We've got robotics labs asking for a hand they can bolt to their own test arms for grasping work, so I'd like you to design a tendon-driven robotic right hand: four fingers and a thumb, on the scale of an adult's. Expect ten a year. Each finger has to move on its own, and the thumb also has to swing across the palm to meet the index finger. It should hold a 0.5 kg can, which I make 4.2 N on the middle of a finger's or the thumb's end section, and it should pick up a pen or a key. Any movement, fully open to fully closed, in under 2 s. The same command must give the same finger shape every time, and a grasp has to stay put when the power is cut.

The labs' arms end in a flat plate with a 40 x 24 mm seat, four M3 screws on 30 x 16 mm and two 3 mm dowels 24 mm apart. All the moving gear has to be on our side of that plate. The controller and the 6 V supply stay on the bench, so everything leaves in one harness with one plug. Keep it under 400 g, no more than 265 mm from the plate to the open middle fingertip, and the palm no wider than 100 mm without the thumb. It lives indoors in the dry. Students will knock it against tables: that may cost us a cheap part, but not a gearbox, and a technician must be able to swap a finger with hand tools.

This is a middle-priced product, paid for from research grants. We're a small prototype workshop, there's no money for moulds, and one person will put each hand together.

**Design reasoning**

**1. What the can asks of each joint**

- 0.5 kg weighs 4.9 N. Gripped from two sides by rubber with an assumed friction of 0.6, it needs 4.9 / (2 x 0.6) = 4.1 N a side. That agrees with the 4.2 N in the brief.
- I place that force 30 mm beyond a digit's middle joint. The knuckle sits another 31 mm back.
- If both joints curl together, the worst case is close to the open digit: 4.2 N x (31 + 2.05 x 30) mm = 0.39 N m at the knuckle. I allow 0.03 N m for a return spring and 0.06 N m for friction, so a knuckle needs 0.48 N m, and the longer middle finger's 0.50 N m.

**2. Six motors for eleven joints**

- A motor for each joint would need eleven, with some of them inside 31 mm finger segments. A 12 x 10 mm gearmotor is already 24 mm long without shaft or encoder.
- One tendon over both joints saves motors, but the finger's shape then depends on what it touches. The brief wants the same shape every time.
- A crossed four-bar link therefore drives each outer joint. Its pins sit 5 mm from the joints, and 90° at the knuckle gives 90° at the middle joint. The fingertip has a fixed 28° bend.
- This leaves five knuckles and the thumb's swing to drive. The finger motors lie side by side in the palm at 20 mm pitch.

**3. Finger drive: a screw, not a winch**

- 0.53 N m on a 6 mm pulley means about 89 N in the tendon. A winch with a 2.5 mm winding radius would ask 222 N mm of the gearbox before friction, and these gears strip at about 250.
- An M4 lead screw needs only 47 N mm: 2π x 47 x 0.21 / 0.7 = 89 N, with the screw and its guided nut 21% efficient. A 50:1, 650 rpm gearmotor gives that at a 1 A limit.
- The nut travels 9.4 mm. At 65°/s the finger shuts in 1.4 s.
- The thread's lead angle is 3.6°, so it locks itself.
- A thrust bearing rated at 590 N takes the pull into the knuckle block. An Oldham coupling keeps that load off the gearbox and forgives 0.4 mm of misalignment.
- The tendon runs 5 mm above the screw and tries to tilt the nut. A toe 6.5 mm long slides on the block's floor and takes that moment off the thread.
- The tendon is 0.8 mm braided Vectran, clamped and knotted on the nut so that it can't slip.

**4. Thumb: a winch, a clutch and a worm**

- A finger's drive line is about 76 mm long behind the knuckle. The thumb has 60 mm between swing axis and knuckle, so its motor stands across the base and winds a cord.
- The pulley grows to 8 mm radius against 2.5 mm at the drum, which is 3.2:1. With 185 N mm from a 1000:1 gearbox and 85% efficiency, the knuckle gets 0.50 N m against the 0.48 needed.
- A knock would run straight back into those gears. A greased steel cone in the bronze spool slips at 205 ± 20 N mm: not below the drive's limit of 185, and under the 250 at which the gears strip.
- For the swing, I take one side's full grip force, sideways on a straight thumb: 4.2 x 121 mm = 0.51 N m. No gearbox of this size gives that directly. A 20:1 worm drive does: 90 N mm x 20 x 0.37 is about 0.66 N m. Its lead angle of 4.4° holds unpowered.

**5. Fingers that come off as units**

- Each knuckle block carries its screw, bearings, nut and finger. It slides into a lane of the palm against a step, and two M2.5 screws hold it from the back.
- Printing the blocks as part of the palm would save eight screws, but a new finger's tendon would then have to be clamped and knotted inside the hand.
- The thumb and its swing drive share one bracket, which slides under the palm's spine from the side and takes four screws.
- An extension spring in each first segment opens the digit and keeps the tendon taut.
- Each digit ends in a rubber thimble with a 1.5 mm wall, so a pen lies between two soft faces. Rubber pads standing about 0.2 mm proud grip the can.

**6. Sensing and wiring**

- A magnet and a Hall sensor behind every motor count its turns.
- Home switches find the open fingers and the thumb's swing. The thumb's knuckle homes on its shut stop by motor current.
- Six motors with six wires and five switches with three make 51 wires, which end in one keyed 52-way plug. The thumb's wires arch freely to give slack for the swing.
- A resettable fuse on each encoder board cuts a finger or swing motor that is left stalled. The thumb's motor is limited to 0.31 A, too little to trip its fuse, and bears a stall at that current.

**Making ten a year**

- *Palm, blocks, segments, thumb housings:* printed PA12 nylon, with no tooling. Fitted holes and bearing seats are printed 0.5 mm under size, then reamed or milled. The end segments are hollow and need holes to empty the powder; pads and thimbles hide these.
- *Lead screws, worm, spool, clutch cone and ring, swing shaft, pivot pins and spring posts:* turned from bar, so they are round with few added cuts.
- *Links and worm plate:* laser-cut stainless sheet, kept flat. The links' holes are reamed.
- *Tendon nuts:* milled nickel silver, tapped M4.
- *Grip pads:* laser-cut NBR.
- *Encoder and home boards:* etched FR4, soldered.
- *Return springs:* coiled from 0.45 mm music wire.
- *Bought:* gearmotors, couplings, bearings, worm wheel, hinge pins, thimbles, disc spring, cords, connectors and screws.

**Assembly and service**

1. Ream and mill the prints, then set the inserts.
2. Solder the encoder boards to the motors and press on the magnets.
3. Screw the finger motors to their walls and add the couplings.
4. Fill each knuckle block: nose bearing from behind, thrust bearing, nut, screw, tail bearing.
5. Build the finger, pin it to its block, then clamp and knot the tendon.
6. Slide each finger into its coupling, screw it down and add its home board.
7. Set the clutch on a torque gauge, and build the thumb round its winch.
8. Build the swing drive and thumb into the bracket, slide that in and screw it down.
9. Plug in the harness, leave the thumb's loop, and close the ties.

To swap a finger, take off its home board, run its motor until the coupling's front set screw faces up, loosen that, undo two screws and pull the finger forward.

**Check against the brief**

- *4.2 N per digit:* to be tested for the fingers: they have 0.53 N m if the screw drive reaches the assumed 21%, but the middle finger, loaded 32 mm out, needs 0.50. To be tested for the thumb: its 0.50 N m is only 4% above the need and rests on an assumed efficiency, so its pivots must stay greased. A digit that falls short needs a larger pulley.
- *0.5 kg can:* to be tested; it rests on the friction of 0.6.
- *Fingers move on their own:* met; each has its own motor.
- *Moving gear on the hand's side:* met; all six motors and their drives lie in front of the wrist flange.
- *Pen and key:* to be tested. The thumb meets the index tip to tip, not pad to pad, so thin objects need careful placing.
- *Under 2 s:* met by calculation; finger 1.4 s, thumb knuckle and swing 1.1 s each.
- *Same shape every time:* to be tested. The link fixes the shape, but the palm may give about 2 mm at the index pad under load. If the labs can't allow that, the palm needs stiffening.
- *Holds without power:* to be tested; it relies on friction in the screws and worm, and on the thumb's gearbox not running backward.
- *Length:* met, 237 mm of 265. *Palm width:* met, 87 mm of 100, over the worm plate's screws.
- *Mass under 400 g:* estimated at 290 g and possibly up to 330 g; to be weighed.
- *Wrist plate, 6 V, one plug:* met for seat (40 x 24 mm), screws (30 x 16 mm), dowels (3 mm, 24 mm apart), supply and plug. The harness leaves through an open notch in the wrist flange, and is drawn straight back through the plate's place. The labs must be asked about their plate; if the arm's plate has no notch to match, the wires must turn up there, which is to be drawn and tested.
- *Knocks spare the gearboxes:* to be tested. The price is in the nylon: a first segment's neck should start to yield at about 9 N on the fingertip, and pushing an open digit backward beyond about 7 N dents its stop.
- *Finger swap with hand tools:* met; a screwdriver and two hex keys reach all four screws.
- *Middle price:* not costed; parts and working hours must be priced before release.
- *Indoors in the dry, no moulds, one builder:* met for the first two, as nothing needs sealing there and no made part is moulded. Building it alone is to be tried on the first hand.

One more weak spot: with the palm facing down, the return springs have only about 1.2 times the force they need for the last degree of opening. Dry pivots would leave a finger slightly curled. Their friction has to be measured in that position, and stronger springs fitted if it uses up the margin.

design.py (build123d, millimetres) builds the pieces and their assembly, and ends with product, the parts list, where each made piece names the folder of its shop programs. Its other words: bodies: what moves as one, the first standing still; joins: how the copies of a body hold; joints: a tree, each at 0 in the pose drawn; stops: copies that meet at the end of a range; loops: pins that close a linkage; couples: gears, screws, belts and cables; springs: their two ends; cables: drawn only; order: each copy with the way it comes from, and how far; show: about six seconds of the product at work; stands: false if it is held, hung or bolted down; mounted: what a wall, door or bench holds; yearly: how many are made in a year; spec: the ratings, loads, sizes and flows of such a product; drives: what moves each axis; tools: tool points with their payload. Part 1 of 3:

FILE: design.py
"""Tendon-driven five-digit hand: six gearmotors, eleven joints. It lies on its back: x toward the thumb, y toward the fingers, z out of the palm."""
import functools
import math
from bisect import bisect
from itertools import accumulate

from build123d import *


# ---- Layout and pose
PITCH, KNUCKLE_Y, KNUCKLE_Z = 20, 119, 18
# finger: (x, knuckle's set-back, middle joint to the fixed bend, bend to the tip, flexion as drawn)
FINGERS = {"index": (PITCH, 2, 34, 31, 23), "middle": (0, 0, 36, 32, 24), "ring": (-PITCH, 3, 32, 26, 27), "little": (-2 * PITCH, 8, 28, 24, 26)}
FLEXION, TIP_BEND = 90, 28
SWING_X, SWING_Y, SWING_Z = 20, 11, 25
SWING_OPEN, SWING_POSE, SWING_SHUT = 10, 40, 100  # the thumb's rise from the plane of the palm
THUMB_TWIST = 15  # turns the thumb's pad toward the fingers
THUMB_JOINT = (60, -11.5)  # the thumb's knuckle: out from the swing axis, toward the fingers
THUMB_OPEN, THUMB_POSE, THUMB_FLEXION = 5, 63, 65  # shut, the end segment stays clear of the motor's plug and magnet

# ---- Fits
PLAY, PRESS, RUN, LINK_RUN, LEAD_IN = 0.25, 0.02, 0.07, 0.03, 0.3  # between printed faces; a pin's hole in nylon, tight and free; in the link
PRINT_STOCK = 0.5  # holes and seats that fit go to the printer so much under their diameter, and a face that fits so much proud; they are then drilled and reamed, or milled
LEAST_WALL = 1.5  # of nylon, round a loaded hole
SKIM = 0.01  # of that stock, the pieces here show only the last cut
SMALL_INSERT_HOLE, FRAME_INSERT_HOLE, WRIST_INSERT_HOLE, FRAME_SINK = (3, 4.5), (3.5, 4), (4, 7), (2.9, 5.7)  # diameter and depth for M2, M2.5 and M3; shank and head of M2.5

# ---- Gearmotor: N20 face, 12 x 10 with two M1.6 threads and a 3 mm D shaft
MOTOR_W, MOTOR_H, GEARBOX_L, CAN_L = 12, 10, 9, 15
SHAFT_D, SHAFT_FLAT, SHAFT_L, BOSS_D, BOSS_H, MOTOR_SCREWS = 3, 1, 10, 4, 0.8, 9
MOTOR_WALL = 2.5
TERMINAL_X, REAR_SHAFT_D, THUMB_GEARBOX_L = 4.5, 1, 12.5

# ---- Boards
BOARD_T = 0.8
ENCODER_W, ENCODER_UP, ENCODER_DOWN, ENCODER_GAP, ENCODER_HOLE, TERMINAL_HOLE = 13, 6, 9.6, 1.2, 2, 1.2
HALL_AT, DISC_D, DISC_T, DISC_GAP = 3.5, 9, 1.5, 2
SOCKET_AT, SOCKET, PLUG_OUT = 6.6, (8, 2.9, 4.25), 2.2  # JST SH, six ways at 1 mm
HOME_W, HOME_L, HOME_CHIP, HOME_SCREW, HOME_LEADS, HOME_PITCH, LEAD_HOLE = 6.4, 16, (1.6, -2.3), 12.8, 7.6, 1.8, 0.7  # places count from the board's front end
HOME_SHIFT, HOME_HOLE = 0.2, 2.4  # the outline's middle lies off the screw, toward the knuckle block that the board is pushed against; ISO 273 medium for M2
MAGNET_D, MAGNET_T = 3, 2

# ---- Finger drive, along y from the knuckle's axis
AXIS_Z, MOTOR_Y = 1, -46.5  # the motor's shaft ends in the bore of the coupling's disc, 0.7 short of the screw's hub
COUPLING_D, COUPLING_L, COUPLING_Y = 8, 9.6, -31.4  # an Oldham coupling: motor and knuckle block may stand 0.4 out of line
COUPLING_HUB, COUPLING_TONGUE = 2.8, (2, 1.6)
SCREW_D, SCREW_LEAD, SCREW_TAIL, THREAD_L, SCREW_NOSE, CENTRE_D = 4, 0.7, 6.3, 14.6, 6, 1.4  # M4 between two journals
JOURNAL_D = 2.99  # 3 g6: the journals slide in their bearings
THRUST_Y, THRUST_D, THRUST_L = -13.3, 8, 3.5  # the thrust bearing takes the tendon's pull, and a ball bearing at each end the screw's side load
NUT_W, NUT_L, NUT_DOWN, NUT_UP, MAGNET_UP, NUT_OPEN = 8, 4, 7, 11, 3.2, -13.7
TOE_L, TOE_T, TOE_GAP = 6.5, 1.8, 0.1  # the nut's toe slides on the block's floor and takes the tendon's tilting moment off the thread
CORD_D, CORD_HOLE, PULLEY_R, FLANGE_R, GROOVE_W = 0.8, 1, 6, 6.7, 1.4
TENDON_ANGLE, EYE_R = 15, 1.9  # the place of the tendon's pin on the pulley, and the room for its eye
GRIP_UP, GRIP_T, WASHER = 8, 0.4, (2.2, 5, 0.3)  # the tendon's clamp screw in the nut's rear face, the cord as it is squeezed, and the ISO 7089 washer
KNOT_X, KNOT_D = -2.7, 2  # beyond the clamp the cord goes back through the nut, to a stopper knot on its front face
# bore, outside, width, the rings' facing diameters
BEARINGS = {"683": (3, 7, 3, 4.3, 5.7), "MR63": (3, 6, 2, 3.9, 5.2), "MR85": (5, 8, 2.5, 6, 7), "MR105": (5, 10, 4, 6.4, 8.6), "695": (5, 13, 4, 7.6, 11)}

# ---- Knuckle block and segments
FINGER_W, TONGUE_W, KNUCKLE_W = 12, 8, 14
FORK_W = TONGUE_W + 2 * PLAY
BLOCK_REAR, BLOCK_FRONT, BLOCK_TOE, BLOCK_UP, BLOCK_NOSE, BLOCK_SCREWS = -31.1, -7.1, -10, 7.5, 4.5, (-26, -14)
BLOCK_DOWN = NUT_DOWN - AXIS_Z + TOE_GAP + LEAST_WALL + FRAME_INSERT_HOLE[1]  # the inserts' holes are blind, a full wall under the nut's track
REAR_WALL_T, REAR_WALL_UP = 3.5, 5.5
NOSE_SHOULDER = 0.5  # the nose bearing goes in from behind, and is shut in between this shoulder and the thrust bearing
FIRST_L, FIRST_H, FIRST_END, HUB_R, SHOULDER = 31, 5, 4.2, 3.7, 7.5
BRIDGE = (15, 1.7)  # where the bridge between a first segment's cheeks ends, and the roof of the link's way there
PIVOT_D, LINK_PIN_D, SPRING_PIN_D = 3, 2, 1.5
PIVOT_HEAD_D, PIVOT_HEAD_H, PIVOT_BEVEL, PIVOT_GRIP, PIVOT_END = 6, 1.2, 0.4, FINGER_W + 0.3, 0.8
CLIP_T, CLIP_GROOVE, PIVOT_GROOVE, SWING_GROOVE = 0.6, 0.65, 2.3, 3.2  # DIN 6799
SHORT_PIN_L = 10
# diameter, length, knurled length
HINGE_PINS = {"Knuckle pin": (PIVOT_D, KNUCKLE_W, 2.5), "Ground pin": (LINK_PIN_D, KNUCKLE_W, 2.5), "Crank pin": (LINK_PIN_D, TONGUE_W, 1.2), "Spring pin": (SPRING_PIN_D, TONGUE_W, 1.2), "Guide pin": (PIVOT_D, SHORT_PIN_L, 2.5)}
CRANK_R, GROUND_ANGLE, CRANK_ANGLE, SPRING_ANGLE = 5, -32, 55, -140  # crossed four-bar
LINK_T, LINK_W, LINK_EYE, LINK_X = 1, 2.4, 4.4, -2.1
LINK_SLOT = (LINK_X - LINK_T / 2 - 0.2, LINK_X + LINK_T / 2 + 0.2)
# Return springs of music wire, close-wound, with coned ends and small crossed loops. A finger's pulls 3.1 N open and 5.9 N shut, the thumb's 3.9 and 6.3 N
SPRING_D, SPRING_WIRE, SPRING_LOOP, FINGER_COILS, THUMB_COILS, SPRING_X, ANCHOR = 3.9, 0.45, 1.7, 26, 23, 0.6, (9.5, -2)
INITIAL_TENSION = 1.8  # N, wound in on the bench: 174 MPa, within EN 13906-2
SPRING_ROOM = (LINK_SLOT[1], SPRING_X + SPRING_D / 2 + PLAY)
ANCHOR_HEAD_D, ANCHOR_HEAD_H = 4, 1.2
ANCHOR_D, ANCHOR_END_D, ANCHOR_NECK_D, ANCHOR_GROOVE = 2, 1.9, 1, 0.8  # the loop hooks on the post's neck by its gap; the collar beyond is wider than the loop, and passes the post's hole
TIP_START = 5.5
TIP_WALL, PAD_WALL, POWDER_HOLE = 1.5, 2.4, 4  # the end segments are hollow, and are emptied through holes under pad and thimble
PAD_L, PAD_W, PAD_T, PAD_SINK = 12, 7, 1, 0.7  # rubber pads
THIMBLE_D, THIMBLE_T, THIMBLE_L, THUMB_THIMBLE_L, GLUE = 13, 1.5, 16, 12, 0.05  # each digit ends in a rubber thimble, glued on a nose, so that a pinch is rubber on rubber

# ---- Thumb
LUG_R, LUG_L = 8, 11
# rows: out from the swing axis, half thickness, edge toward the wrist, edge toward the fingers, fullness
BASE_ROWS = [(0, 7, -9, 11, 2.6), (5, 8, -13, 15, 2.8), (12, 9, -16, 17, 3), (20, 10, -18, 14, 3), (31, 10, -19, 15, 3.4), (42, 10, -19, 10, 4), (53, 8, -19, 2, 4)]
# rows: along the end segment, half width, back, pad
THUMB_ROWS = [(6, 8, -18, 0), (15, 9, -20, -1), (26, 9, -18, -1), (35, 9, -16, 1), (43, 8.5, -15, 1.5)]
THUMB_LEAN, THUMB_END, THUMB_END_BEND = 15, (60.5, -14), -24  # the end segment's lean; where its tip lies, and how that turns back
THUMB_PAD = (33, 0.5, 11)  # along, height and slope
THUMB_PULLEY_R, THUMB_TENDON_ANGLE, THUMB_WRAP, RIM_W, EYE_LUG_R = 8, 50, 144, 3.6, 2.5  # the thumb's larger pulley is a narrow rim, which runs in a slot of the base
THUMB_HOOK = ((26, 3), (24.5, 9.5), (20.5, 9.5), (20.5, 8), (23.2, 8), (24.2, 3))
THUMB_BRIDGE, CHEEK_TOP = (20, 3.3), -4  # the thumb's longer bridge and the deep roots of its fork take the swing's side load
BASE_END, BASE_DECK, COVER_X, COVER_WALL, COVER_START = 53, 2, -6, 2, 12
COVER_SCREWS, CLAMP_SCREWS = ((17, -2), (31, -11)), ((37.5, -2), (44.5, -2))
THUMB_MOTOR, GUIDE_PIN, GUIDE_END = (1, 41, -7), (49.3, -10.6), 5
CORD_WAY = (-14.9, -8.4)  # floor and roof of the tendon's way
CLAMP_L, CLAMP_T, CLAMP_SEAT = 12, 1.5, 9.6
SPOOL_D, SPOOL_START, SPOOL_HUB, DRUM_D, DRUM_L, SPOOL_FLANGE, SPOOL_SHOULDER, SHOULDER_D, SPOOL_BORE = 10, 0.3, 4.5, 4.2, 1.6, 0.5, 1, 6, 3.03
SPLICE_R, SPLICE_ANGLES = 3.6, (10, 45)  # the cord's eye is spliced through two holes of the flange
# Slip clutch in the spool's hub. The spool is free on the motor's shaft; a steel cone on the shaft's flat drives it, greased, and pressed in by a disc spring under a threaded ring.
# At 147 N and a friction of 0.1 it slips at 205 N mm. The ring is set to that, within 20, on a torque gauge, and locked; the gears strip at 250 N mm
RING_D, RING_PITCH, RING_L, RING_BORE, RING_HOLE, RING_HOLES = 9, 0.5, 1.6, 4.4, 1, 6.4
CLUTCH_SPRING, CLUTCH_GAP = (8, 4.2, 0.4, 0.6), 0.5  # DIN 2093 A 8: outside, inside, thickness, free height; its height as fitted
CUP_THREAD, CUP_CORE, CUP_DEPTH = 1.8, 2.6, 3.9  # depths of the thread, of its core hole and of the floor
CONE_D, CONE_L, CONE_ANGLE, CONE_BORE, CONE_FLAT, CONE_RELIEF = 8.4, 1.65, 20, 3.1, 1.02, (3.4, 1)
CAP_T, CAP_END = 1.5, 67.2

# ---- Swing drive
MODULE, WHEEL_TEETH, WORM_PITCH_D, BACKLASH = 0.8, 20, 10.4, 0.16
WORM_LEAD, WORM_D, WORM_ROOT = math.pi * MODULE, WORM_PITCH_D + 2 * MODULE, WORM_PITCH_D - 2.5 * MODULE
CENTRES = (WORM_PITCH_D + MODULE * WHEEL_TEETH) / 2
WORM_Y, WORM_Z = 24.2, SWING_Z - CENTRES
WORM_X, WORM_L, WORM_THREAD, WORM_HUB_D, WORM_SCREW, WORM_BORE = 6.5, 24.5, 10, 7.5, 6, 8  # the last two count from the motor's end
WORM_BEVEL = 2  # both ends of the thread are chamfered to below its root, so that it runs out blunt
SWING_MOTOR_X, SWING_MOTOR_WALL, HOUSING_R, END_PLAY = 3.5, 1.5, 8, 0.05
PLATE_T, PLATE_SCREWS, PLATE_EAR, PLATE_HOLE = 1.5, 18.6, 2.7, 2.4
WHEEL_D, WHEEL_W, WHEEL_HUB_D, WHEEL_HUB_L = 18.4, 5, 12, 5
SWING_SHAFT_D, PILLAR_R, PILLAR_L, PILLARS, CROSS_PIN_D = 5, 7, 4.8, (0.4, 27), 2
ROOT_CLEAR = {-1: PILLAR_R + 0.8, 1: WHEEL_D / 2 + 0.6}  # toward the wrist, toward the fingers
BRACKET_SCREWS, BRACKET_FOOT, TAIL_END, TAIL_TOP = ((22, 8), (22, 33), (7, 15.5), (-8, 15.5)), 6, -12, 14.5

# ---- Palm
FLOOR, RIM, PALM_LEFT, PALM_RIGHT, WALL = 3, KNUCKLE_Z - 1, -53, 29, 2
LANE_Z, LANE_W, STEP_H = KNUCKLE_Z - BLOCK_DOWN, FINGER_W + 0.4, 1.5
WEB_END, LIP_W = -13.1, 11  # the webs between the lanes end square, and only a lip of the floor runs on under each knuckle block
BACK_ROWS = ((-30, 0, 16), (38, 0, 16), (66, LANE_Z - FLOOR, 10), (KNUCKLE_Y, LANE_Z - FLOOR, 10))  # the back is deepest at the wrist: y, its height, the radius of its little-finger edge
DECK_Z, HOOD_END, HOOD_SPAN, SHELF, RIB_T = 21, -19, (10, 33), ((-5.5, 11), (6.5, 15.9)), 3  # the spine
HOME_X, HOME_Y = -10, -13.6
POST_Y, POST_TOP, POST_T = 41, 30, 2.4
WRIST_X, WRIST_Y, WRIST_W, WRIST_H, WRIST_T, WRIST_WALL, GUSSET_L = -20, -22, 40, 24, 8, 4, 8
WRIST_HOLES, DOWEL_D, DOWEL_SPAN, CABLE_WAY, WRIST_POCKET, WIRE_Z = (30, 16), 3, 24, (21, 9), (17, 10), 17.5
TIE_AT, TIE_SKEW, TIE_SPAN, TIE_W, TIE_T = (-21, -3), 24, 27, 2.5, 1
LOOSE_TIE, LOOSE_TIE_D = (2, -64, 15), 4.3  # the yellow tie round the three outermost columns of wires
SADDLE_H, TIE_TOP = WIRE_Z - 1.6, WIRE_Z + 1.6
WIRE_D, HARNESS_Y, HARNESS_X, HARNESS_WAYS, HARNESS_PITCH = 0.9, -135, -32, 26, 2.54

LOW, HIGH = (Align.CENTER, Align.CENTER, Align.MIN), (Align.CENTER, Align.CENTER, Align.MAX)
ALONG_X, ALONG_Y = Rot(0, 90, 0), Rot(-90, 0, 0)  # turn z to +x, to +y
LENGTHWISE = Plane((0, 0, 0), (0, 1, 0), (0, 0, 1))


def polar(r, angle):
    return r * math.cos(math.radians(angle)), r * math.sin(math.radians(angle))


GROUND_PIN, CRANK_PIN, SPRING_PIN, TENDON_PIN = polar(CRANK_R, GROUND_ANGLE), polar(CRANK_R, CRANK_ANGLE), polar(CRANK_R, SPRING_ANGLE), polar(PULLEY_R, TENDON_ANGLE)
THUMB_TENDON_PIN, THUMB_RIM_R = polar(THUMB_PULLEY_R, THUMB_TENDON_ANGLE), THUMB_PULLEY_R + FLANGE_R - PULLEY_R - 0.1
SCREW_Y, SCREW_L = THRUST_Y - THREAD_L - SCREW_TAIL, SCREW_TAIL + THREAD_L + SCREW_NOSE
NOSE_BEARING_Y = BLOCK_FRONT - NOSE_SHOULDER - BEARINGS["MR63"][2]
LINK_L = math.dist(GROUND_PIN, (FIRST_L + CRANK_PIN[0], CRANK_PIN[1]))
BOARD_Z = -GEARBOX_L - CAN_L - ENCODER_GAP  # the encoder board's face toward the motor
SPOOL_JOURNAL = SPOOL_HUB + DRUM_L + SPOOL_FLANGE + SPOOL_SHOULDER
SPOOL_SEAT = SPOOL_START + SPOOL_JOURNAL + BEARINGS["MR85"][2]  # from the gearbox to the shoulder under the bearing
SWING_SPAN = PILLARS[1] + PILLAR_L - PILLARS[0]
SWING_GRIP = SWING_SPAN + 0.2
WHEEL_PHASE = (180 + SWING_POSE) % (360 / WHEEL_TEETH)  # one tooth points at the worm
WHEEL_Y = WORM_Y - WHEEL_W / 2 - WHEEL_HUB_L
DOWELS = [(WRIST_X + side * DOWEL_SPAN / 2, WRIST_Y, WRIST_H / 2) for side in (-1, 1)]
HOUSING_END, BRACKET_REAR, BRACKET_FRONT = WORM_X + WORM_L + END_PLAY, WORM_Y - PLATE_SCREWS / 2 - PLATE_EAR, WORM_Y + PLATE_SCREWS / 2 + PLATE_EAR


def curl(flexion):
    """The middle joint's angle, which the link sets, at this angle of the knuckle."""
    y, z = polar(CRANK_R, GROUND_ANGLE - flexion)
    reach = math.hypot(y - FIRST_L, z)
    opening = math.acos((CRANK_R ** 2 + reach ** 2 - LINK_L ** 2) / (2 * CRANK_R * reach))
    return math.degrees(math.atan2(z, y - FIRST_L) % math.tau - opening) - CRANK_ANGLE


def spring_end(flexion):
    y, z = polar(CRANK_R, SPRING_ANGLE + curl(flexion))
    return FIRST_L + y, z


# ---- Sculpted bodies
def section(x, half, z0, z1, n):
    """The outline across X at x. n: 2 an ellipse, 4 nearly square."""
    mid, edges = (z0 + z1) / 2, []
    for high in (z1 - mid, z0 - mid):
        turns = [k * math.pi / 400 for k in range(401)]
        fine = [Vector(x, half * math.copysign(abs(math.cos(t)) ** (2 / n), math.cos(t)), mid + high * (math.sin(t) ** (2 / n) if 0 < k < 400 else 0)) for k, t in enumerate(turns)]
        run = [0, *accumulate((b - a).length for a, b in zip(fine, fine[1:]))]
        spots = [(bisect(run, s := run[-1] * k / 12) - 1, s) for k in range(1, 12)]
        points = [fine[0], *(fine[i] + (fine[i + 1] - fine[i]) * ((s - run[i]) / (run[i + 1] - run[i])) for i, s in spots), fine[-1]]
        ways = [Vector(0, 0, way * high).normalized() * (run[-1] / 12) for way in (1, -1)]
        edges.append(Edge.make_spline(points, ways, parameters=list(range(13)), scale=False))
    return Wire(edges)


def even(rows, count=26):
    """Rows at even steps, on curves that pass through the given ones and never overshoot them."""
    steps = [math.hypot(b[0] - a[0], max(abs(v - u) for u, v in zip(a[1:4], b[1:4]))) for a, b in zip(rows, rows[1:])]
    rates = [[(v - u) / h for u, v in zip(a, b)] for a, b, h in zip(rows, rows[1:], steps)]
    slopes = [rates[0], *([2 * p * q / (p + q) if p * q > 0 else 0 for p, q in zip(a, b)] for a, b in zip(rates, rates[1:])), rates[-1]]
    out = []
    for i in range(count):
        s, k = i * sum(steps) / (count - 1), 0
        while k < len(steps) - 1 and s > steps[k]:
            s, k = s - steps[k], k + 1
        t, h = s / steps[k], steps[k]
        out.append([(1 + 2 * t) * (1 - t) ** 2 * a + t * (1 - t) ** 2 * h * p + t * t * (3 - 2 * t) * b + t * t * (t - 1) * h * q for a, b, p, q in zip(rows[k], rows[k + 1], slopes[k], slopes[k + 1])])
    return out


def body(rows, at=LENGTHWISE, count=26):
    """A smooth solid through rows (along, half width, z0, z1, fullness)."""
    return Solid.make_loft([at * section(*row) for row in even(rows, count)])


def round_row(seam, x):
    """The row at x of a round body as thick as the thimble, along the axis of its seam."""
    axis = Plane(seam).z_dir
    mid, high = seam.position.Z + (x - seam.position.Y) * axis.Z / axis.Y, THIMBLE_D / 2 / axis.Y
    return x, THIMBLE_D / 2, mid - high, mid + high, 2


def shell(rows, seam, lean=Location()):
    """An end segment's skin through rows to its thimble's seam, and the hollow in it."""
    inside = lambda x, half, z0, z1, n: (x, half - TIP_WALL, z0 + TIP_WALL, z1 - PAD_WALL, n)
    rows, at, end = [*rows, round_row(seam, seam.position.Y + THIMBLE_D / 3)], Plane(lean * LENGTHWISE.location), Plane(lean * seam)
    return body(rows, at).split(end, Keep.BOTTOM), body([inside(*row) for row in rows[1:]], at, 16).split(end.offset(-TIP_WALL), Keep.BOTTOM)


# ---- Features that several pieces share
def block(x, y, z, mode=Mode.ADD):
    """A box between three pairs of bounds."""
    with Locations((sum(x) / 2, sum(y) / 2, sum(z) / 2)):
        Box(abs(x[1] - x[0]), abs(y[1] - y[0]), abs(z[1] - z[0]), mode=mode)


def bore(place, d, depth, lead_in=0.0):
    """A hole from place along its +z, with a chamfer at its mouth."""
    with Locations(place):
        Cylinder(d / 2, depth, align=LOW, mode=Mode.SUBTRACT)
        if lead_in:
            Cone(d / 2 + lead_in, d / 2, lead_in, align=LOW, mode=Mode.SUBTRACT)


def pin_hole(at, d, width):
    """A hole across a digit at (y, z), entered from the -x side."""
    bore(Pos(-width / 2, *at) * ALONG_X, d - SKIM, width, LEAD_IN)


def countersink(place, d, head, depth):
    with Locations(place):
        Cylinder(d / 2, depth, align=LOW, mode=Mode.SUBTRACT)
        Cone(head / 2, d / 2, (head - d) / 2, align=LOW, mode=Mode.SUBTRACT)


def turned(points):
    """The half section through (radius, z) points, to be revolved about z."""
    with BuildSketch(Plane.XZ) as profile:
        Polygon(*points, align=None)
    return profile.sketch


def round_end(d, length):
    """Half the section of a rod along z with a ball end."""
    with BuildSketch(Plane.XZ) as profile:
        with BuildLine():
            Polyline((0, length), (0, 0), (d / 2, 0), (d / 2, length - d / 2))
            TangentArc((d / 2, length - d / 2), (0, length), tangent=(0, 1))
        make_face()
    return profile.sketch


def outline(points, plane=Plane.YZ, radius=0.0):
    with BuildSketch(plane) as profile:
        with BuildLine():
            FilletPolyline(*points, radius=radius, close=True) if radius else Polyline(*points, close=True)
        make_face()
    return profile.sketch


def wrapped(discs, plane=Plane.YZ):
    """The outline of a band drawn round discs (y, z, radius), listed anticlockwise."""
    normals = []
    for (y0, z0, r0), (y1, z1, r1) in zip(discs, discs[1:] + discs[:1]):
        normals.append(math.degrees(math.atan2(z1 - z0, y1 - y0) - math.acos((r0 - r1) / math.hypot(y1 - y0, z1 - z0))))
    rim = lambda disc, angle: Vector(disc[:2]) + Vector(polar(disc[2], angle))
    with BuildSketch(plane) as profile:
        with BuildLine():
            for k, disc in enumerate(discs):
                before, after = normals[k - 1], normals[k]
                ThreePointArc(rim(disc, before), rim(disc, before + (after - before) % 360 / 2), rim(disc, after))
                Line(rim(disc, after), rim(discs[(k + 1) % len(discs)], after))
        make_face()
    return profile.sketch


def across(sketch, x0, x1, mode=Mode.ADD):
    """Extrudes a side outline from x0 to x1."""
    extrude(Pos(x0, 0, 0) * sketch, amount=x1 - x0, dir=(1, 0, 0), mode=mode)


# ---- Palm
def dish(inset):
    """What lies over the back of the hand, or over a floor so far inside it; it rounds up into the rims."""
    with BuildPart() as room:
        for y, z, radius in BACK_ROWS:
            with BuildSketch(Plane.XZ.offset(-y)) as row:
                with Locations((PALM_LEFT + inset, z + inset)):
                    Rectangle(PALM_RIGHT - PALM_LEFT + inset, 2 * RIM, align=Align.MIN)
                left, right = row.vertices().group_by(Axis.Y)[0].sort_by(Axis.X)
                fillet(left, radius - inset)
                fillet(right, 2)
        loft(ruled=True)
    return room.part


def make_palm_frame():
    fronts = {name: KNUCKLE_Y - row[1] for name, row in FINGERS.items()}
    front_edge = [(x + side * (LANE_W / 2 + LEAST_WALL), fronts[name] + WEB_END) for name, (x, *_) in FINGERS.items() for side in (1, -1)]
    wrist_l, wrist_r, wrist_in = WRIST_X - WRIST_W / 2, WRIST_X + WRIST_W / 2, WRIST_Y + WRIST_T
    plan = [(wrist_l, wrist_in - 3), (wrist_r, wrist_in - 3), (wrist_r, -6), (9, 2), (PALM_RIGHT, 4), (PALM_RIGHT, front_edge[0][1] - 4), *front_edge[:-1], (PALM_LEFT, front_edge[-1][1]), (PALM_LEFT, 21), (wrist_l - 2, 6), (wrist_l, -6)]
    walls = [corner for name, (x, *_) in FINGERS.items() for corner in ((min(x + PITCH / 2, PALM_RIGHT - WALL), fronts[name] + MOTOR_Y), (max(x - PITCH / 2, PALM_LEFT + 5.5), fronts[name] + MOTOR_Y))]
    gap, cheek = (PALM_RIGHT + 1, BRACKET_FRONT + 0.3), SWING_X - PILLAR_R - PLAY  # the thumb's bracket slides in through this gap in the rim
    bay = [(wrist_l + WRIST_WALL, wrist_in), (wrist_r - WRIST_WALL, wrist_in), (wrist_r - WRIST_WALL, SHELF[1][0]), (cheek, SHELF[1][0]), (cheek, -1), (gap[0], -1), gap, (PALM_RIGHT - WALL, gap[1]), *walls, (PALM_LEFT + 5.5, 23), (wrist_l + WRIST_WALL, 7)]
    with BuildPart() as hollow:
        extrude(outline(bay, Plane.XY), amount=2 * RIM, dir=(0, 0, 1))
        add(dish(FLOOR), mode=Mode.INTERSECT)
    with BuildPart() as palm:
        extrude(outline(plan, Plane.XY, 1.5), amount=RIM, dir=(0, 0, 1))
        with BuildSketch(Plane.XZ.offset(-WRIST_Y)):  # wrist flange with its gussets
            with Locations((WRIST_X, WRIST_H / 2)):
                RectangleRounded(WRIST_W, WRIST_H, 3.5)
                Rectangle(WRIST_W, WRIST_H / 2, align=(Align.CENTER, Align.MAX))
        extrude(amount=-WRIST_T - GUSSET_L)
        across(outline([(wrist_in, WRIST_H), (wrist_in + GUSSET_L, RIM), (wrist_in + GUSSET_L, WRIST_H)]), wrist_l, wrist_r, Mode.SUBTRACT)
        add(hollow.part, mode=Mode.SUBTRACT)
        for name, (x, *_) in FINGERS.items():
            y, z = fronts[name] + MOTOR_Y, KNUCKLE_Z + AXIS_Z
            lane = (x - LANE_W / 2, x + LANE_W / 2)
            step, web, toe = fronts[name] + BLOCK_REAR - PLAY, fronts[name] + WEB_END, fronts[name] + BLOCK_TOE
            block(lane, (y + MOTOR_WALL, KNUCKLE_Y), (LANE_Z, RIM), Mode.SUBTRACT)
            extrude(outline([(lane[1], web), (x + LIP_W / 2, toe), (x - LIP_W / 2, toe), (lane[0], web)], Plane.XY), amount=LANE_Z, dir=(0, 0, 1))
            block(lane, (step - WALL, step), (LANE_Z, LANE_Z + STEP_H))  # the block slides in up to this step
            with BuildSketch(Plane.XZ.offset(-y)):  # motor wall
                with Locations((x, LANE_Z)):
                    RectangleRounded(MOTOR_W + 2.4, z + MOTOR_H / 2 + 0.5 - LANE_Z, 2, align=(Align.CENTER, Align.MIN))
                    Rectangle(MOTOR_W + 2.4, RIM - LANE_Z, align=(Align.CENTER, Align.MIN))
            extrude(amount=-MOTOR_WALL)
            block((x - WALL / 2, x + WALL / 2), (y - GEARBOX_L - CAN_L + 3, y), (FLOOR, z - MOTOR_H / 2 - 0.2))  # cradle
            bore(Pos(x, y, z) * ALONG_Y, BOSS_D + 0.2, MOTOR_WALL, LEAD_IN)
            block((x - SHAFT_D / 2 - 0.2, x + SHAFT_D / 2 + 0.2), (y, y + MOTOR_WALL), (z, z + MOTOR_H), Mode.SUBTRACT)  # the shaft drops in from above
            for side in (-1, 1):
                bore(Pos(x + side * MOTOR_SCREWS / 2, y, z) * ALONG_Y, 1.8, MOTOR_WALL)
            for at in BLOCK_SCREWS:
                countersink(Pos(x, fronts[name] + at, LANE_Z - FLOOR), *FRAME_SINK, FLOOR)
            home = fronts[name] + HOME_Y
            bore(Pos(x + HOME_X + 0.5, home - HOME_SCREW, RIM) * Rot(180, 0, 0), *SMALL_INSERT_HOLE)  # insert
            block((x + HOME_X - 1.8, x + HOME_X + 2.7), (home - HOME_LEADS - 1.3, home - HOME_LEADS + 1.3), (RIM - 2, RIM), Mode.SUBTRACT)  # room under the solder joints
            if name != "little":  # a lightening pocket in the web between two lanes
                block((lane[1] - PITCH + LEAST_WALL, lane[0] - LEAST_WALL), (y + MOTOR_WALL + WALL, home - HOME_L - 0.5), (LANE_Z, RIM), Mode.SUBTRACT)
        across(wrapped([(POST_Y, RIM - 2, 4.5), (POST_Y, POST_TOP, 1.8)]), PALM_RIGHT - POST_T, PALM_RIGHT)  # the post beside the index motor
        # The spine carries the wrist's thumb-side wall on, over the swing motor and along both sides of the middle finger's motor
        block(*SHELF, (FLOOR, DECK_Z))
        across(outline([(HOOD_SPAN[0], FLOOR), (HOOD_SPAN[1], FLOOR), (HOOD_SPAN[1], DECK_Z - 2), (HOOD_SPAN[1] - 2, DECK_Z), (HOOD_SPAN[0] + 2, DECK_Z), (HOOD_SPAN[0], DECK_Z - 2)]), HOOD_END, SWING_MOTOR_X - PLAY)
        fork = WORM_Y + HOUSING_R + PLAY
        with BuildSketch(Plane.XY.offset(FLOOR)):
            with Locations((0, fork)):
                RectangleRounded(PITCH + RIB_T, KNUCKLE_Y + MOTOR_Y + MOTOR_WALL - fork, 1, align=(Align.CENTER, Align.MIN))
            with Locations((0, fork + RIB_T)):
                RectangleRounded(PITCH - RIB_T, KNUCKLE_Y, 2, align=(Align.CENTER, Align.MIN), mode=Mode.SUBTRACT)
        extrude(amount=RIM - FLOOR)
        block((HOOD_END, cheek), (WORM_Y - ENCODER_DOWN - 0.4, WORM_Y + ENCODER_UP + 0.4), (FLOOR, WORM_Z + ENCODER_W / 2 + 0.4), Mode.SUBTRACT)  # the swing motor passes with its board on
        block((TAIL_END - PLAY, cheek), (BRACKET_REAR - PLAY, WORM_Y), (FLOOR, TAIL_TOP + PLAY), Mode.SUBTRACT)
        bore(SWING_HOME * Pos(0, -HOME_SCREW, 0) * Rot(180, 0, 0), *SMALL_INSERT_HOLE)
        with Locations(SWING_HOME * Pos(0, -HOME_LEADS, 0)):
            Box(5.6, 2.4, 1.5, align=HIGH, mode=Mode.SUBTRACT)
        add(dish(0), mode=Mode.INTERSECT)
        for at in BRACKET_SCREWS:
            countersink(Pos(*at, 0), *FRAME_SINK, FLOOR)
        with BuildSketch(Plane.XZ.offset(-WRIST_Y)):  # the harness is laid into this notch with its plug on, and can leave it upward
            with Locations((WRIST_X, WRIST_H)):
                RectangleRounded(CABLE_WAY[0], 2 * CABLE_WAY[1], 1.5)
        extrude(amount=-WRIST_T, mode=Mode.SUBTRACT)
        with BuildSketch(Plane.XZ.offset(-wrist_in)):  # lightening pocket in the flange's inner face
            with Locations((WRIST_X, FLOOR)):
                RectangleRounded(*WRIST_POCKET, 1.5, align=(Align.CENTER, Align.MIN))
        extrude(amount=WRIST_T - FLOOR, mode=Mode.SUBTRACT)
        for place in wrist_inserts():  # four M3 inserts on 30 x 16 for the forearm's plate
            bore(place * Rot(180, 0, 0), *WRIST_INSERT_HOLE)
        for at in DOWELS:  # for its two ISO 8734 dowels
            bore(Pos(*at) * ALONG_Y, DOWEL_D + 0.02 - SKIM, WRIST_T, LEAD_IN)
        with Locations(Pos(*TIE_AT, 0) * Rot(0, 0, TIE_SKEW)):  # the tie squeezes the wires on a saddle
            Box(TIE_SPAN - 5, TIE_W + 0.5, SADDLE_H, align=LOW)
            with Locations((0, 0, FLOOR)), GridLocations((TIE_SPAN - 5 - WALL) / 2, 0, 2, 1):  # two windows lighten it
                Box((TIE_SPAN - 5 - 3 * WALL) / 2, TIE_W + 1, SADDLE_H - 2 * FLOOR, align=LOW, mode=Mode.SUBTRACT)
            Box(TIE_SPAN + 2 * TIE_T, TIE_W + 1, TIE_T + 0.2, align=LOW, mode=Mode.SUBTRACT)
            with GridLocations(TIE_SPAN + TIE_T, 0, 2, 1):
                Box(TIE_T + 1, TIE_W + 1, RIM, align=LOW, mode=Mode.SUBTRACT)
    return palm.part


def wrist_inserts():
    return [Pos(WRIST_X + i * WRIST_HOLES[0] / 2, WRIST_Y, WRIST_H / 2 + k * WRIST_HOLES[1] / 2) * Rot(90, 0, 0) for i in (-1, 1) for k in (-1, 1)]


# ---- Fingers: x across, y along, z to the palm side, the joint's axis at the origin
def make_knuckle_block():
    half, rear_in, cord = FINGER_W / 2, BLOCK_REAR + REAR_WALL_T, PULLEY_R - CORD_D / 2 - 0.3
    guide, sole = (-NUT_W / 2 - 0.2, NUT_W / 2 + 0.2), AXIS_Z - NUT_DOWN
    (_, rear_d, rear_l, *_), (_, nose_d, _, _, nose_ring_d) = BEARINGS["683"], BEARINGS["MR63"]
    with BuildPart() as knuckle:
        across(outline([(BLOCK_REAR, -BLOCK_DOWN), (BLOCK_TOE, -BLOCK_DOWN), (BLOCK_FRONT, -7.5), (BLOCK_FRONT, BLOCK_UP), (THRUST_Y, BLOCK_UP), (THRUST_Y, AXIS_Z), (rear_in, AXIS_Z), (rear_in, REAR_WALL_UP), (BLOCK_REAR, REAR_WALL_UP)]), -half, half)
        extrude(outline([(-half + 1, -BLOCK_DOWN), (half - 1, -BLOCK_DOWN), (half, 1 - BLOCK_DOWN), (half, BLOCK_NOSE), (half - 3, BLOCK_UP), (3 - half, BLOCK_UP), (-half, BLOCK_NOSE), (-half, 1 - BLOCK_DOWN)], Plane.XZ), amount=-BLOCK_REAR, both=True, mode=Mode.INTERSECT)
        across(wrapped([(*GROUND_PIN, 2.6), (0, 0, BLOCK_NOSE), (-9, 2, 2), (-9, -4.5, 2)]), -KNUCKLE_W / 2, KNUCKLE_W / 2)
        block((-FORK_W / 2, FORK_W / 2), (BLOCK_FRONT, 10), (-BLOCK_DOWN, BLOCK_UP), Mode.SUBTRACT)
        block(guide, (rear_in, THRUST_Y), (sole - TOE_GAP, BLOCK_UP), Mode.SUBTRACT)  # the nut's guide
        block(guide, (THRUST_Y, BLOCK_FRONT), (sole - TOE_GAP, sole + TOE_T + 0.2), Mode.SUBTRACT)  # the toe's way under the bearings
        bore(Pos(0, BLOCK_REAR, AXIS_Z) * ALONG_Y, rear_d - PRESS - SKIM, rear_l, LEAD_IN)  # three seats in line
        bore(Pos(0, BLOCK_REAR, AXIS_Z) * ALONG_Y, nose_d + 0.2, REAR_WALL_T)
        bore(Pos(0, THRUST_Y, AXIS_Z) * ALONG_Y, THRUST_D + 0.2, THRUST_L)
        bore(Pos(0, THRUST_Y + THRUST_L, AXIS_Z) * ALONG_Y, nose_d - PRESS - SKIM, BLOCK_FRONT - NOSE_SHOULDER - THRUST_Y - THRUST_L, LEAD_IN)
        bore(Pos(0, THRUST_Y, AXIS_Z) * ALONG_Y, nose_ring_d, BLOCK_FRONT - THRUST_Y)
        for end, floor in ((BLOCK_FRONT, cord), (THRUST_Y + THRUST_L, AXIS_Z)):  # the tendon's slot
            block((-GROOVE_W / 2, GROOVE_W / 2), (THRUST_Y, end), (floor, BLOCK_UP), Mode.SUBTRACT)
        pin_hole((0, 0), PIVOT_D - PRESS, KNUCKLE_W)
        pin_hole(GROUND_PIN, LINK_PIN_D - PRESS, KNUCKLE_W)
        for y in BLOCK_SCREWS:
            bore(Pos(0, y, -BLOCK_DOWN), *FRAME_INSERT_HOLE)  # inserts
    return knuckle.part


def first_segment(wrap, belly, pulley=PULLEY_R, pin=TENDON_PIN, hook=None, bridge=BRIDGE):
    """An open channel with the tendon's pulley at its root. wrap: how far round the pulley goes; belly: its height on the palm side, at the shoulder; pin: where the tendon's eye sits."""
    half, tongue = FINGER_W / 2, TONGUE_W / 2
    with BuildPart() as segment:
        with BuildSketch(Plane.YZ):
            Circle(FLANGE_R)
            Polygon((0, 0), polar(20, 0), polar(20, wrap / 2), polar(20, wrap), align=None, mode=Mode.INTERSECT)
            Circle(HUB_R)
            Polygon((0, 0), (3.3, -1.2), (5.2, -1.8), (SHOULDER, -FIRST_H), (SHOULDER, FIRST_H), (0, FIRST_H), align=None)  # the neck stops on the link's pin
        extrude(amount=tongue, both=True)
        across(wrapped([(SHOULDER + 1, 1 - FIRST_H, 1), (FIRST_L, 0, FIRST_END), (SHOULDER + 1, FIRST_H - 1, 1)]), -half, half)
        chamfer(segment.faces().filter_by(Axis.X).group_by(Axis.X)[0].edges() + segment.faces().filter_by(Axis.X).group_by(Axis.X)[-1].edges(), 0.6)
        block((-tongue, tongue), (SHOULDER, SHOULDER + 1), (-FIRST_H, FIRST_H))
        if pulley > PULLEY_R:  # the thumb's rim, and the lug for its tendon's pin
            with BuildSketch(Plane.YZ):
                Circle(THUMB_RIM_R)
                Polygon((0, 0), polar(20, THUMB_TENDON_ANGLE), polar(20, wrap), align=None, mode=Mode.INTERSECT)
            extrude(amount=RIM_W / 2, both=True)
            across(wrapped([(SHOULDER, 3, 1), (SHOULDER, belly - 1.5, 1), (*pin, EYE_LUG_R)]), -tongue, tongue)
        if belly > FIRST_H:
            across(outline([(SHOULDER, 3), (FIRST_L - 8, 3), (FIRST_L - 8, FIRST_END), (SHOULDER, belly)]), 0.6 - half, half - 0.6)
            bore(Pos(SPRING_X, ANCHOR[0] + 0.3, FIRST_H), ANCHOR_HEAD_D + 1, belly)
            block((-GROOVE_W / 2, GROOVE_W / 2), (pin[0], ANCHOR[0]), (FIRST_H, belly), Mode.SUBTRACT)
        if hook:
            across(outline(hook, radius=0.5), tongue, half - 0.6)
        block((-FORK_W / 2, FORK_W / 2), (bridge[0], FIRST_L + FIRST_H), (-belly - 1, belly + 1), Mode.SUBTRACT)
        across(outline([(-5, -6), (bridge[0], -6), bridge, (6.5, -0.4), (0, 0), (-5, 0)]), *LINK_SLOT, Mode.SUBTRACT)  # the link's way
        block(SPRING_ROOM, (ANCHOR[0] - 1.4, bridge[0]), (-6, 0.4), Mode.SUBTRACT)  # the spring's room is open at the back, where its loop is hooked on
        with BuildSketch(Plane.YZ):  # the tendon's groove is open outward all round, and ends in the room for its eye
            Polygon((0, 0), pin, (pin[0] + EYE_R, pin[1]), (pin[0] + EYE_R, 10), (-10, 10), (-10, 0), align=None)
            Circle(pulley - CORD_D / 2, mode=Mode.SUBTRACT)
            with Locations(pin):
                Circle(EYE_R)
        extrude(amount=GROOVE_W / 2, both=True, mode=Mode.SUBTRACT)
        pin_hole(pin, LINK_PIN_D - PRESS, TONGUE_W)
        pin_hole((0, 0), PIVOT_D + RUN, TONGUE_W)
        pin_hole((FIRST_L, 0), PIVOT_D - PRESS, FINGER_W)
        bore(Pos(SPRING_X, ANCHOR[0], FIRST_H) * Rot(180, 0, 0), ANCHOR_D - PRESS - SKIM, FIRST_H, LEAD_IN)
    return segment.part


def make_first_segment():
    return first_segment(110, FIRST_H)


def make_thumb_first_segment():
    return first_segment(THUMB_WRAP, 9, THUMB_PULLEY_R, THUMB_TENDON_PIN, THUMB_HOOK, THUMB_BRIDGE)


def end_segment(skin, hollow, pad, seam, thimble_l, heel, window=None):
    """A sculpted end segment with its tongue, the link's crank, the spring's lug and the thimble's nose. heel: the discs that its back is drawn round."""
    with BuildPart() as nose:
        revolve(round_end(THIMBLE_D - 2 * (THIMBLE_T + GLUE), thimble_l - THIMBLE_T - GLUE), Axis.Z)
    with BuildPart() as segment:
        add([skin, seam * nose.part])
        across(wrapped([(*SPRING_PIN, 1.9), *heel, (*CRANK_PIN, 2.3), (0, 0, HUB_R)]), -TONGUE_W / 2, TONGUE_W / 2)
        block(LINK_SLOT, (-8, TIP_START - 0.1), (0, 9), Mode.SUBTRACT)
        block(SPRING_ROOM, (-8, 0), (-6.5, 9), Mode.SUBTRACT)
        if window:
            across(outline(window, radius=1), -TONGUE_W / 2, TONGUE_W / 2, Mode.SUBTRACT)
        pin_hole((0, 0), PIVOT_D + RUN, TONGUE_W)
        pin_hole(CRANK_PIN, LINK_PIN_D - PRESS, TONGUE_W)
        pin_hole(SPRING_PIN, SPRING_PIN_D - PRESS, TONGUE_W)
        add(hollow, mode=Mode.SUBTRACT)
        with BuildSketch(Plane(pad)):
            SlotOverall(PAD_L + 0.4, PAD_W + 0.4, rotation=90)
        extrude(amount=2 * PAD_T, mode=Mode.SUBTRACT)
        bore(pad * Rot(180, 0, 0), POWDER_HOLE, 2 * PAD_WALL)
        bore(seam * Pos(0, 0, -2 * TIP_WALL), POWDER_HOLE + 1, 2 * TIP_WALL + POWDER_HOLE + 2)  # the powder's way out through the back of the nose
        bore(seam * Pos(0, 0, POWDER_HOLE / 2 + 1) * ALONG_Y, POWDER_HOLE, THIMBLE_D / 2)
    return segment.part


def pad_seat(y, z, slope):
    """The floor of a pad's pocket, under this point of the skin."""
    return Pos(0, y, z) * Rot(slope, 0, 0) * Pos(0, 0, -PAD_SINK)


def finger_pad(name):
    return pad_seat(FINGERS[name][2] * 0.6, 6.4, 0)


def finger_seam(name):
    """Where the thimble's rim lies, with z toward the tip."""
    straight, tip = FINGERS[name][2:4]
    return Pos(0, straight, 0) * Rot(TIP_BEND, 0, 0) * ALONG_Y * Pos(0, 0, tip - THIMBLE_L)


LEAN = Rot(THUMB_LEAN, 0, 0)
THUMB_SEAM = Pos(0, *THUMB_END) * Rot(THUMB_END_BEND, 0, 0) * ALONG_Y * Pos(0, 0, -THUMB_THIMBLE_L)


def fingertip(name):
    straight, seam = FINGERS[name][2], finger_seam(name)
    rows = [(TIP_START, 6, -6, 5, 2.8), (TIP_START + 5, 7, -7, 6, 2.6), (straight * 0.6, 7.3, -7, 6.5, 2.4), (straight - 3, 7, -6.5, 6.4, 2.3), round_row(seam, straight + 4)]
    return end_segment(*shell(rows, seam), finger_pad(name), seam, THIMBLE_L, [(TIP_START + 1, -3.5, 1.5), (TIP_START + 1, 3, 1.5)])


def make_index_tip():
    return fingertip("index")


def make_middle_tip():
    return fingertip("middle")


def make_ring_tip():
    return fingertip("ring")


def make_little_tip():
    return fingertip("little")


def make_thumb_tip():
    rows = [*((*row, 2.4) for row in THUMB_ROWS), round_row(THUMB_SEAM, THUMB_SEAM.position.Y)]
    return end_segment(*shell(rows, THUMB_SEAM, LEAN), LEAN * pad_seat(*THUMB_PAD), LEAN * THUMB_SEAM, THUMB_THIMBLE_L,
                       [(-1, -11, 1.2), (11.5, -15.5, 1), (9, -1, 1.5)], [(1, -9), (6, -10), (6, -6.5), (1, -5.5)])


def make_grip_pad():
    with BuildPart() as pad:
        with BuildSketch():
            SlotOverall(PAD_L, PAD_W, rotation=90)
        extrude(amount=PAD_T)
    return pad.part


def make_link():
    with BuildPart() as link:
        with BuildSketch():
            with Locations((LINK_L / 2, 0)):
                Rectangle(LINK_L, LINK_W)
            with Locations((0, 0), (LINK_L, 0)):
                Circle(LINK_EYE / 2)
                Circle((LINK_PIN_D + LINK_RUN) / 2, mode=Mode.SUBTRACT)
        extrude(amount=LINK_T)
    return link.part


def spring_length(flexion):
    """A spring's lengths count over both loops."""
    return math.dist(ANCHOR, spring_end(flexion)) + (ANCHOR_NECK_D + SPRING_PIN_D) / 2 + 2 * SPRING_WIRE


def spring_free(coils):
    return (coils + 1) * SPRING_WIRE + 2 * (SPRING_LOOP + SPRING_WIRE)


def return_spring(flexion):
    length, r, loop = spring_length(flexion), SPRING_D / 2, SPRING_LOOP / 2 + SPRING_WIRE
    near = 2 * loop - SPRING_WIRE / 2
    far = length - near
    with BuildPart() as spring:
        revolve(turned([(0, near), (SPRING_WIRE, near), (r, near + r), (r, far - r), (SPRING_WIRE, far), (0, far), (0, far - SPRING_WIRE), (r - SPRING_WIRE, far - r), (r - SPRING_WIRE, near + r), (0, near + SPRING_WIRE)]), Axis.Z)
        with Locations(Pos(0, 0, loop) * ALONG_X, Pos(0, 0, length - loop) * ALONG_Y):
            Torus(loop - SPRING_WIRE / 2, SPRING_WIRE / 2)
    return spring.part


def make_finger_spring():
    return return_spring(max(row[4] for row in FINGERS.values()))


def make_thumb_spring():
    return return_spring(THUMB_POSE)


ANCHOR_L = FIRST_H - ANCHOR[1] + 1.5 * ANCHOR_GROOVE


def make_spring_post():
    r, h, end, neck, groove = ANCHOR_HEAD_D / 2, ANCHOR_HEAD_H, ANCHOR_END_D / 2, ANCHOR_NECK_D / 2, ANCHOR_L - 2 * ANCHOR_GROOVE
    with BuildPart() as post:
        revolve(turned([(0, -h), (r - PIVOT_BEVEL, -h), (r, PIVOT_BEVEL - h), (r, 0), (ANCHOR_D / 2, 0), (ANCHOR_D / 2, FIRST_H), (end, FIRST_H + 1), (end, groove), (neck, groove), (neck, groove + ANCHOR_GROOVE),
                        (end, groove + ANCHOR_GROOVE), (end, ANCHOR_L - LEAD_IN), (end - LEAD_IN, ANCHOR_L), (0, ANCHOR_L)]), Axis.Z)
    return post.part


def clip_end(d, groove_d, start):
    """The profile of a pin's end from start on, with its groove for a DIN 6799 clip."""
    r, clip = d / 2, start + CLIP_GROOVE
    return [(r, start), (groove_d / 2, start), (groove_d / 2, clip), (r, clip), (r, clip + PIVOT_END - LEAD_IN), (r - LEAD_IN, clip + PIVOT_END), (0, clip + PIVOT_END)]


def make_pivot_pin():
    r, h = PIVOT_HEAD_D / 2, PIVOT_HEAD_H
    with BuildPart() as pin:
        revolve(turned([(0, -h), (r - PIVOT_BEVEL, -h), (r, PIVOT_BEVEL - h), (r, 0), (PIVOT_D / 2, 0), *clip_end(PIVOT_D, PIVOT_GROOVE, PIVOT_GRIP)]), Axis.Z)
    return pin.part


# ---- Finger drive: each piece along z
def make_lead_screw():
    r, thread_end = JOURNAL_D / 2, SCREW_TAIL + THREAD_L
    with BuildPart() as screw:
        revolve(turned([(0, 0), (r - LEAD_IN, 0), (r, LEAD_IN), (r, SCREW_TAIL), (SCREW_D / 2, SCREW_TAIL + 0.5), (SCREW_D / 2, thread_end), (r, thread_end), (r, SCREW_L - LEAD_IN), (r - LEAD_IN, SCREW_L), (0, SCREW_L)]), Axis.Z)
        block((-2, 2), (SHAFT_FLAT, 2), (0, COUPLING_HUB), Mode.SUBTRACT)
        Cone(CENTRE_D / 2, 0, CENTRE_D / 2 * math.sqrt(3), align=LOW, mode=Mode.SUBTRACT)  # centre hole
    return screw.part

def make_tendon_nut():
    cord = PULLEY_R - AXIS_Z
    with BuildPart() as nut:
        with BuildSketch():
            with Locations((0, (NUT_UP - NUT_DOWN) / 2)):
                RectangleRounded(NUT_W, NUT_UP + NUT_DOWN, 1)
        extrude(amount=NUT_L + TOE_L)
        block((-NUT_W, NUT_W), (TOE_T - NUT_DOWN, NUT_UP), (NUT_L, NUT_L + TOE_L), Mode.SUBTRACT)
        bore(Pos(0, 0, 0), SCREW_D, NUT_L)  # M4
        bore(Pos(0, cord, 0), CORD_HOLE, NUT_L, 2 * LEAD_IN)  # the tendon turns up over this chamfer to its clamp
        bore(Pos(0, GRIP_UP, 0), 2, NUT_L)  # M2
        bore(Pos(KNOT_X, GRIP_UP, 0), CORD_HOLE, NUT_L, LEAD_IN)  # to the knot
        bore(Pos(NUT_W / 2, MAGNET_UP, NUT_L / 2) * Rot(0, -90, 0), MAGNET_D + 0.1, MAGNET_T)
    return nut.part


# ---- Thumb base: x across, y out from the swing axis, z toward the fingers
UNTWIST = Rot(0, -THUMB_TWIST, 0)  # its z is the swing axis
THUMB_KNUCKLE = Pos(0, *THUMB_JOINT) * Rot(THUMB_OPEN, 0, 0)
THUMB_GROUND = tuple(u + v for u, v in zip(THUMB_JOINT, polar(CRANK_R, GROUND_ANGLE + THUMB_OPEN)))
THUMB_MAGNET = UNTWIST * Rot(0, 0, SWING_OPEN) * Pos(0, -LUG_R + 0.2, 0) * ALONG_Y


@functools.cache
def base_skin():
    return body(BASE_ROWS)


def deck():
    """Cuts the deck that the motor stands out of."""
    y = THUMB_MOTOR[1]
    across(outline([(y - 8, 20), (y - 8, BASE_DECK), (y + 7.6, BASE_DECK), (BASE_END, -5), (BASE_END + 1, -5), (BASE_END + 1, 20)]), -12, 12, Mode.SUBTRACT)


def make_thumb_base():
    x, y, z = THUMB_MOTOR
    _, seat_d, seat_l, _, ring_d = BEARINGS["MR85"]
    down, shut = Pos(x, y, z) * Rot(180, 0, 0), THUMB_OPEN + THUMB_WRAP + THUMB_FLEXION
    slot = RIM_W / 2 + 0.4
    with BuildPart() as base:
        add(base_skin())
        with Locations(UNTWIST):
            for side, clear in ROOT_CLEAR.items():  # room for the pillars and the wheel
                with Locations((0, 0, side * (LUG_L / 2 + 15))):
                    Cylinder(clear, 30, mode=Mode.SUBTRACT)
                    with Locations((0, -5, 0)):
                        Box(30, 16, 30, mode=Mode.SUBTRACT)
                    Box(15, clear, 30, align=(Align.MAX, Align.MIN, Align.CENTER), mode=Mode.SUBTRACT)
            Cylinder(LUG_R, LUG_L)
        deck()
        across(wrapped([(BASE_END - 2, -15.5, 1), (*THUMB_GROUND, 2.4), (*THUMB_JOINT, 3.6), (BASE_END - 2, CHEEK_TOP - 1, 1)]), -FINGER_W / 2, FINGER_W / 2)
        block((-FORK_W / 2, FORK_W / 2), (BASE_END - 0.2, 70), (-20, 5), Mode.SUBTRACT)
        bore(Pos(-slot, *THUMB_JOINT) * ALONG_X, 2 * (THUMB_RIM_R + 0.4), 2 * slot)  # room for the pulley's rim
        across(Pos(0, *THUMB_JOINT) * outline([polar(HUB_R + 0.5, shut), polar(8.3, shut), (-1, -4.7)]), -FORK_W / 2, FORK_W / 2)  # ties the cheeks, and stops the pulley's end when the thumb is shut
        block((-12, COVER_X), (COVER_START, BASE_END + 1), (-25, 25), Mode.SUBTRACT)  # the cover's seat
        across(outline([(21, -13), (27, -14), (27, -6), (31.5, -6), (31.5, 8), (14, 9), (14, 3), (21, 3)], radius=1.5), COVER_X, 6, Mode.SUBTRACT)  # lightening pocket
        block((x - MOTOR_H / 2 - 0.1, x + MOTOR_H / 2 + 0.1), (y - MOTOR_W / 2 - 0.1, y + MOTOR_W / 2 + 0.1), (z, 20), Mode.SUBTRACT)
        bore(down, SPOOL_D + 0.6, SPOOL_SEAT - seat_l)
        bore(down, seat_d - PRESS - SKIM, SPOOL_SEAT)
        bore(down, ring_d, SPOOL_SEAT + 0.4)
        block((-slot, slot), (y, BASE_END), CORD_WAY, Mode.SUBTRACT)  # the tendon's way
        block((COVER_X, x), (y - 2.5, GUIDE_PIN[0] - PIVOT_D / 2 - 2), CORD_WAY, Mode.SUBTRACT)  # a window to thread it, which ends short of the guide pin's seat
        pin_hole(THUMB_JOINT, PIVOT_D - PRESS, FINGER_W)
        pin_hole(THUMB_GROUND, LINK_PIN_D - PRESS, FINGER_W)
        bore(Pos(COVER_X, *GUIDE_PIN) * ALONG_X, PIVOT_D - PRESS - SKIM, GUIDE_END - COVER_X, LEAD_IN)  # blind, and shut by the cover
        bore(UNTWIST * Pos(0, 0, -LUG_L / 2), SWING_SHAFT_D + 0.02 - SKIM, LUG_L, LEAD_IN)
        bore(UNTWIST * Pos(-12, 0, 0) * ALONG_X, CROSS_PIN_D - SKIM, 24)
        bore(THUMB_MAGNET * Pos(0, 0, -1), MAGNET_D + 0.1, MAGNET_T + 1)
        for at in COVER_SCREWS:
            bore(Pos(COVER_X, *at) * ALONG_X, *SMALL_INSERT_HOLE)  # inserts
        block((CLAMP_SEAT, 12), (y - 6.7, y + 6.7), (-5.2, BASE_DECK), Mode.SUBTRACT)  # the clamp's seat
        for at in CLAMP_SCREWS:
            bore(Pos(x + MOTOR_H / 2, *at) * ALONG_X, 3, 4)
    return base.part


def make_thumb_cover():
    with BuildPart() as cover:
        add(base_skin())
        block((-12, COVER_X), (COVER_START + 0.2, BASE_END - 0.2), (-25, 25), Mode.INTERSECT)
        deck()
        for at in COVER_SCREWS:
            bore(Pos(COVER_X - COVER_WALL, *at) * Rot(0, -90, 0), 4.4, 5)
            bore(Pos(COVER_X - COVER_WALL, *at) * ALONG_X, 2.4, COVER_WALL)
    return cover.part


def make_motor_clamp():
    """A half sleeve over the thumb motor's can; it holds the gearbox down in its socket."""
    x, y, z = THUMB_MOTOR
    seat, foot = CLAMP_SEAT, z + THUMB_GEARBOX_L
    with BuildPart() as clamp:
        with BuildSketch(Plane.XY.offset(foot)):
            with Locations((x + 1, y)):
                RectangleRounded(2 * (seat + CLAMP_T - x - 1) - 2, MOTOR_W + 2 * CLAMP_T, 2.5)
            with Locations((x - 9, y)):
                Rectangle(15, 20, mode=Mode.SUBTRACT)
        extrude(amount=CLAMP_L)
        across(outline([(y - 6.5, -5), (y + 6.5, -5), (y + 6.5, foot + 4), (y - 6.5, foot + 4)], radius=2), seat, seat + CLAMP_T)
        with BuildSketch(Plane.XY.offset(foot)):
            with Locations((x, y)):
                Circle(MOTOR_W / 2 + 0.1)
                Rectangle(MOTOR_H + 0.2, MOTOR_W + 1, mode=Mode.INTERSECT)
        extrude(amount=CLAMP_L, mode=Mode.SUBTRACT)
        for at in CLAMP_SCREWS:
            bore(Pos(seat, *at) * ALONG_X, 2.4, CLAMP_T)
    return clamp.part


def make_knuckle_cap():
    """The orange guard over the thumb's fork; the knuckle's two pins hold it."""
    half = FINGER_W / 2 + 0.1
    with BuildPart() as cap:
        across(outline([(BASE_END + 0.1, -18.3), (CAP_END, -17.7), (CAP_END, -9.3), (BASE_END + 0.1, -7)]), -half - CAP_T, half + CAP_T)
        fillet(cap.faces().sort_by(Axis.Z)[0].edges().sort_by(SortBy.LENGTH)[:2], 2.4)
        across(outline([(BASE_END, -16.8), (CAP_END + 1, -16.4), (CAP_END + 1, 0), (BASE_END, 0)]), -half, half, Mode.SUBTRACT)
        bore(Pos(-half - CAP_T, *THUMB_JOINT) * ALONG_X, PIVOT_D - PRESS - SKIM, CAP_T, LEAD_IN)
        bore(Pos(-half - CAP_T, *THUMB_GROUND) * ALONG_X, LINK_PIN_D - PRESS - SKIM, CAP_T, LEAD_IN)
    return cap.part


def cone_r(depth):
    """Radius of the clutch's seat at this depth in the spool."""
    return (RING_D - RING_PITCH) / 2 - (depth - CUP_CORE) * math.tan(math.radians(CONE_ANGLE))


CONE_START = RING_L + CLUTCH_GAP
CONE_LAND = CUP_CORE + (cone_r(CUP_CORE) - CONE_D / 2) / math.tan(math.radians(CONE_ANGLE)) - CONE_START


def make_spool():
    r, drum, journal, hole, core = SPOOL_D / 2, DRUM_D / 2, BEARINGS["MR85"][0] / 2, SPOOL_BORE / 2, cone_r(CUP_CORE)
    flange, end = SPOOL_HUB + DRUM_L, SPOOL_JOURNAL + BEARINGS["MR85"][2]
    with BuildPart() as spool:
        revolve(turned([(RING_D / 2, 0), (r, 0), (r, SPOOL_HUB), (drum, SPOOL_HUB), (drum, flange), (r, flange), (r, flange + SPOOL_FLANGE), (SHOULDER_D / 2, flange + SPOOL_FLANGE), (SHOULDER_D / 2, SPOOL_JOURNAL),
                        (journal, SPOOL_JOURNAL), (journal, end - LEAD_IN), (journal - LEAD_IN, end), (hole, end), (hole, CUP_DEPTH + 0.2), (hole + 0.2, CUP_DEPTH),
                        (cone_r(CUP_DEPTH), CUP_DEPTH), (core, CUP_CORE), (core, CUP_THREAD), (RING_D / 2, CUP_THREAD)]), Axis.Z)  # M9 x 0.5
        for angle in SPLICE_ANGLES:
            bore(Pos(*polar(SPLICE_R, angle), flange), CORD_HOLE, SPOOL_FLANGE)
    return spool.part
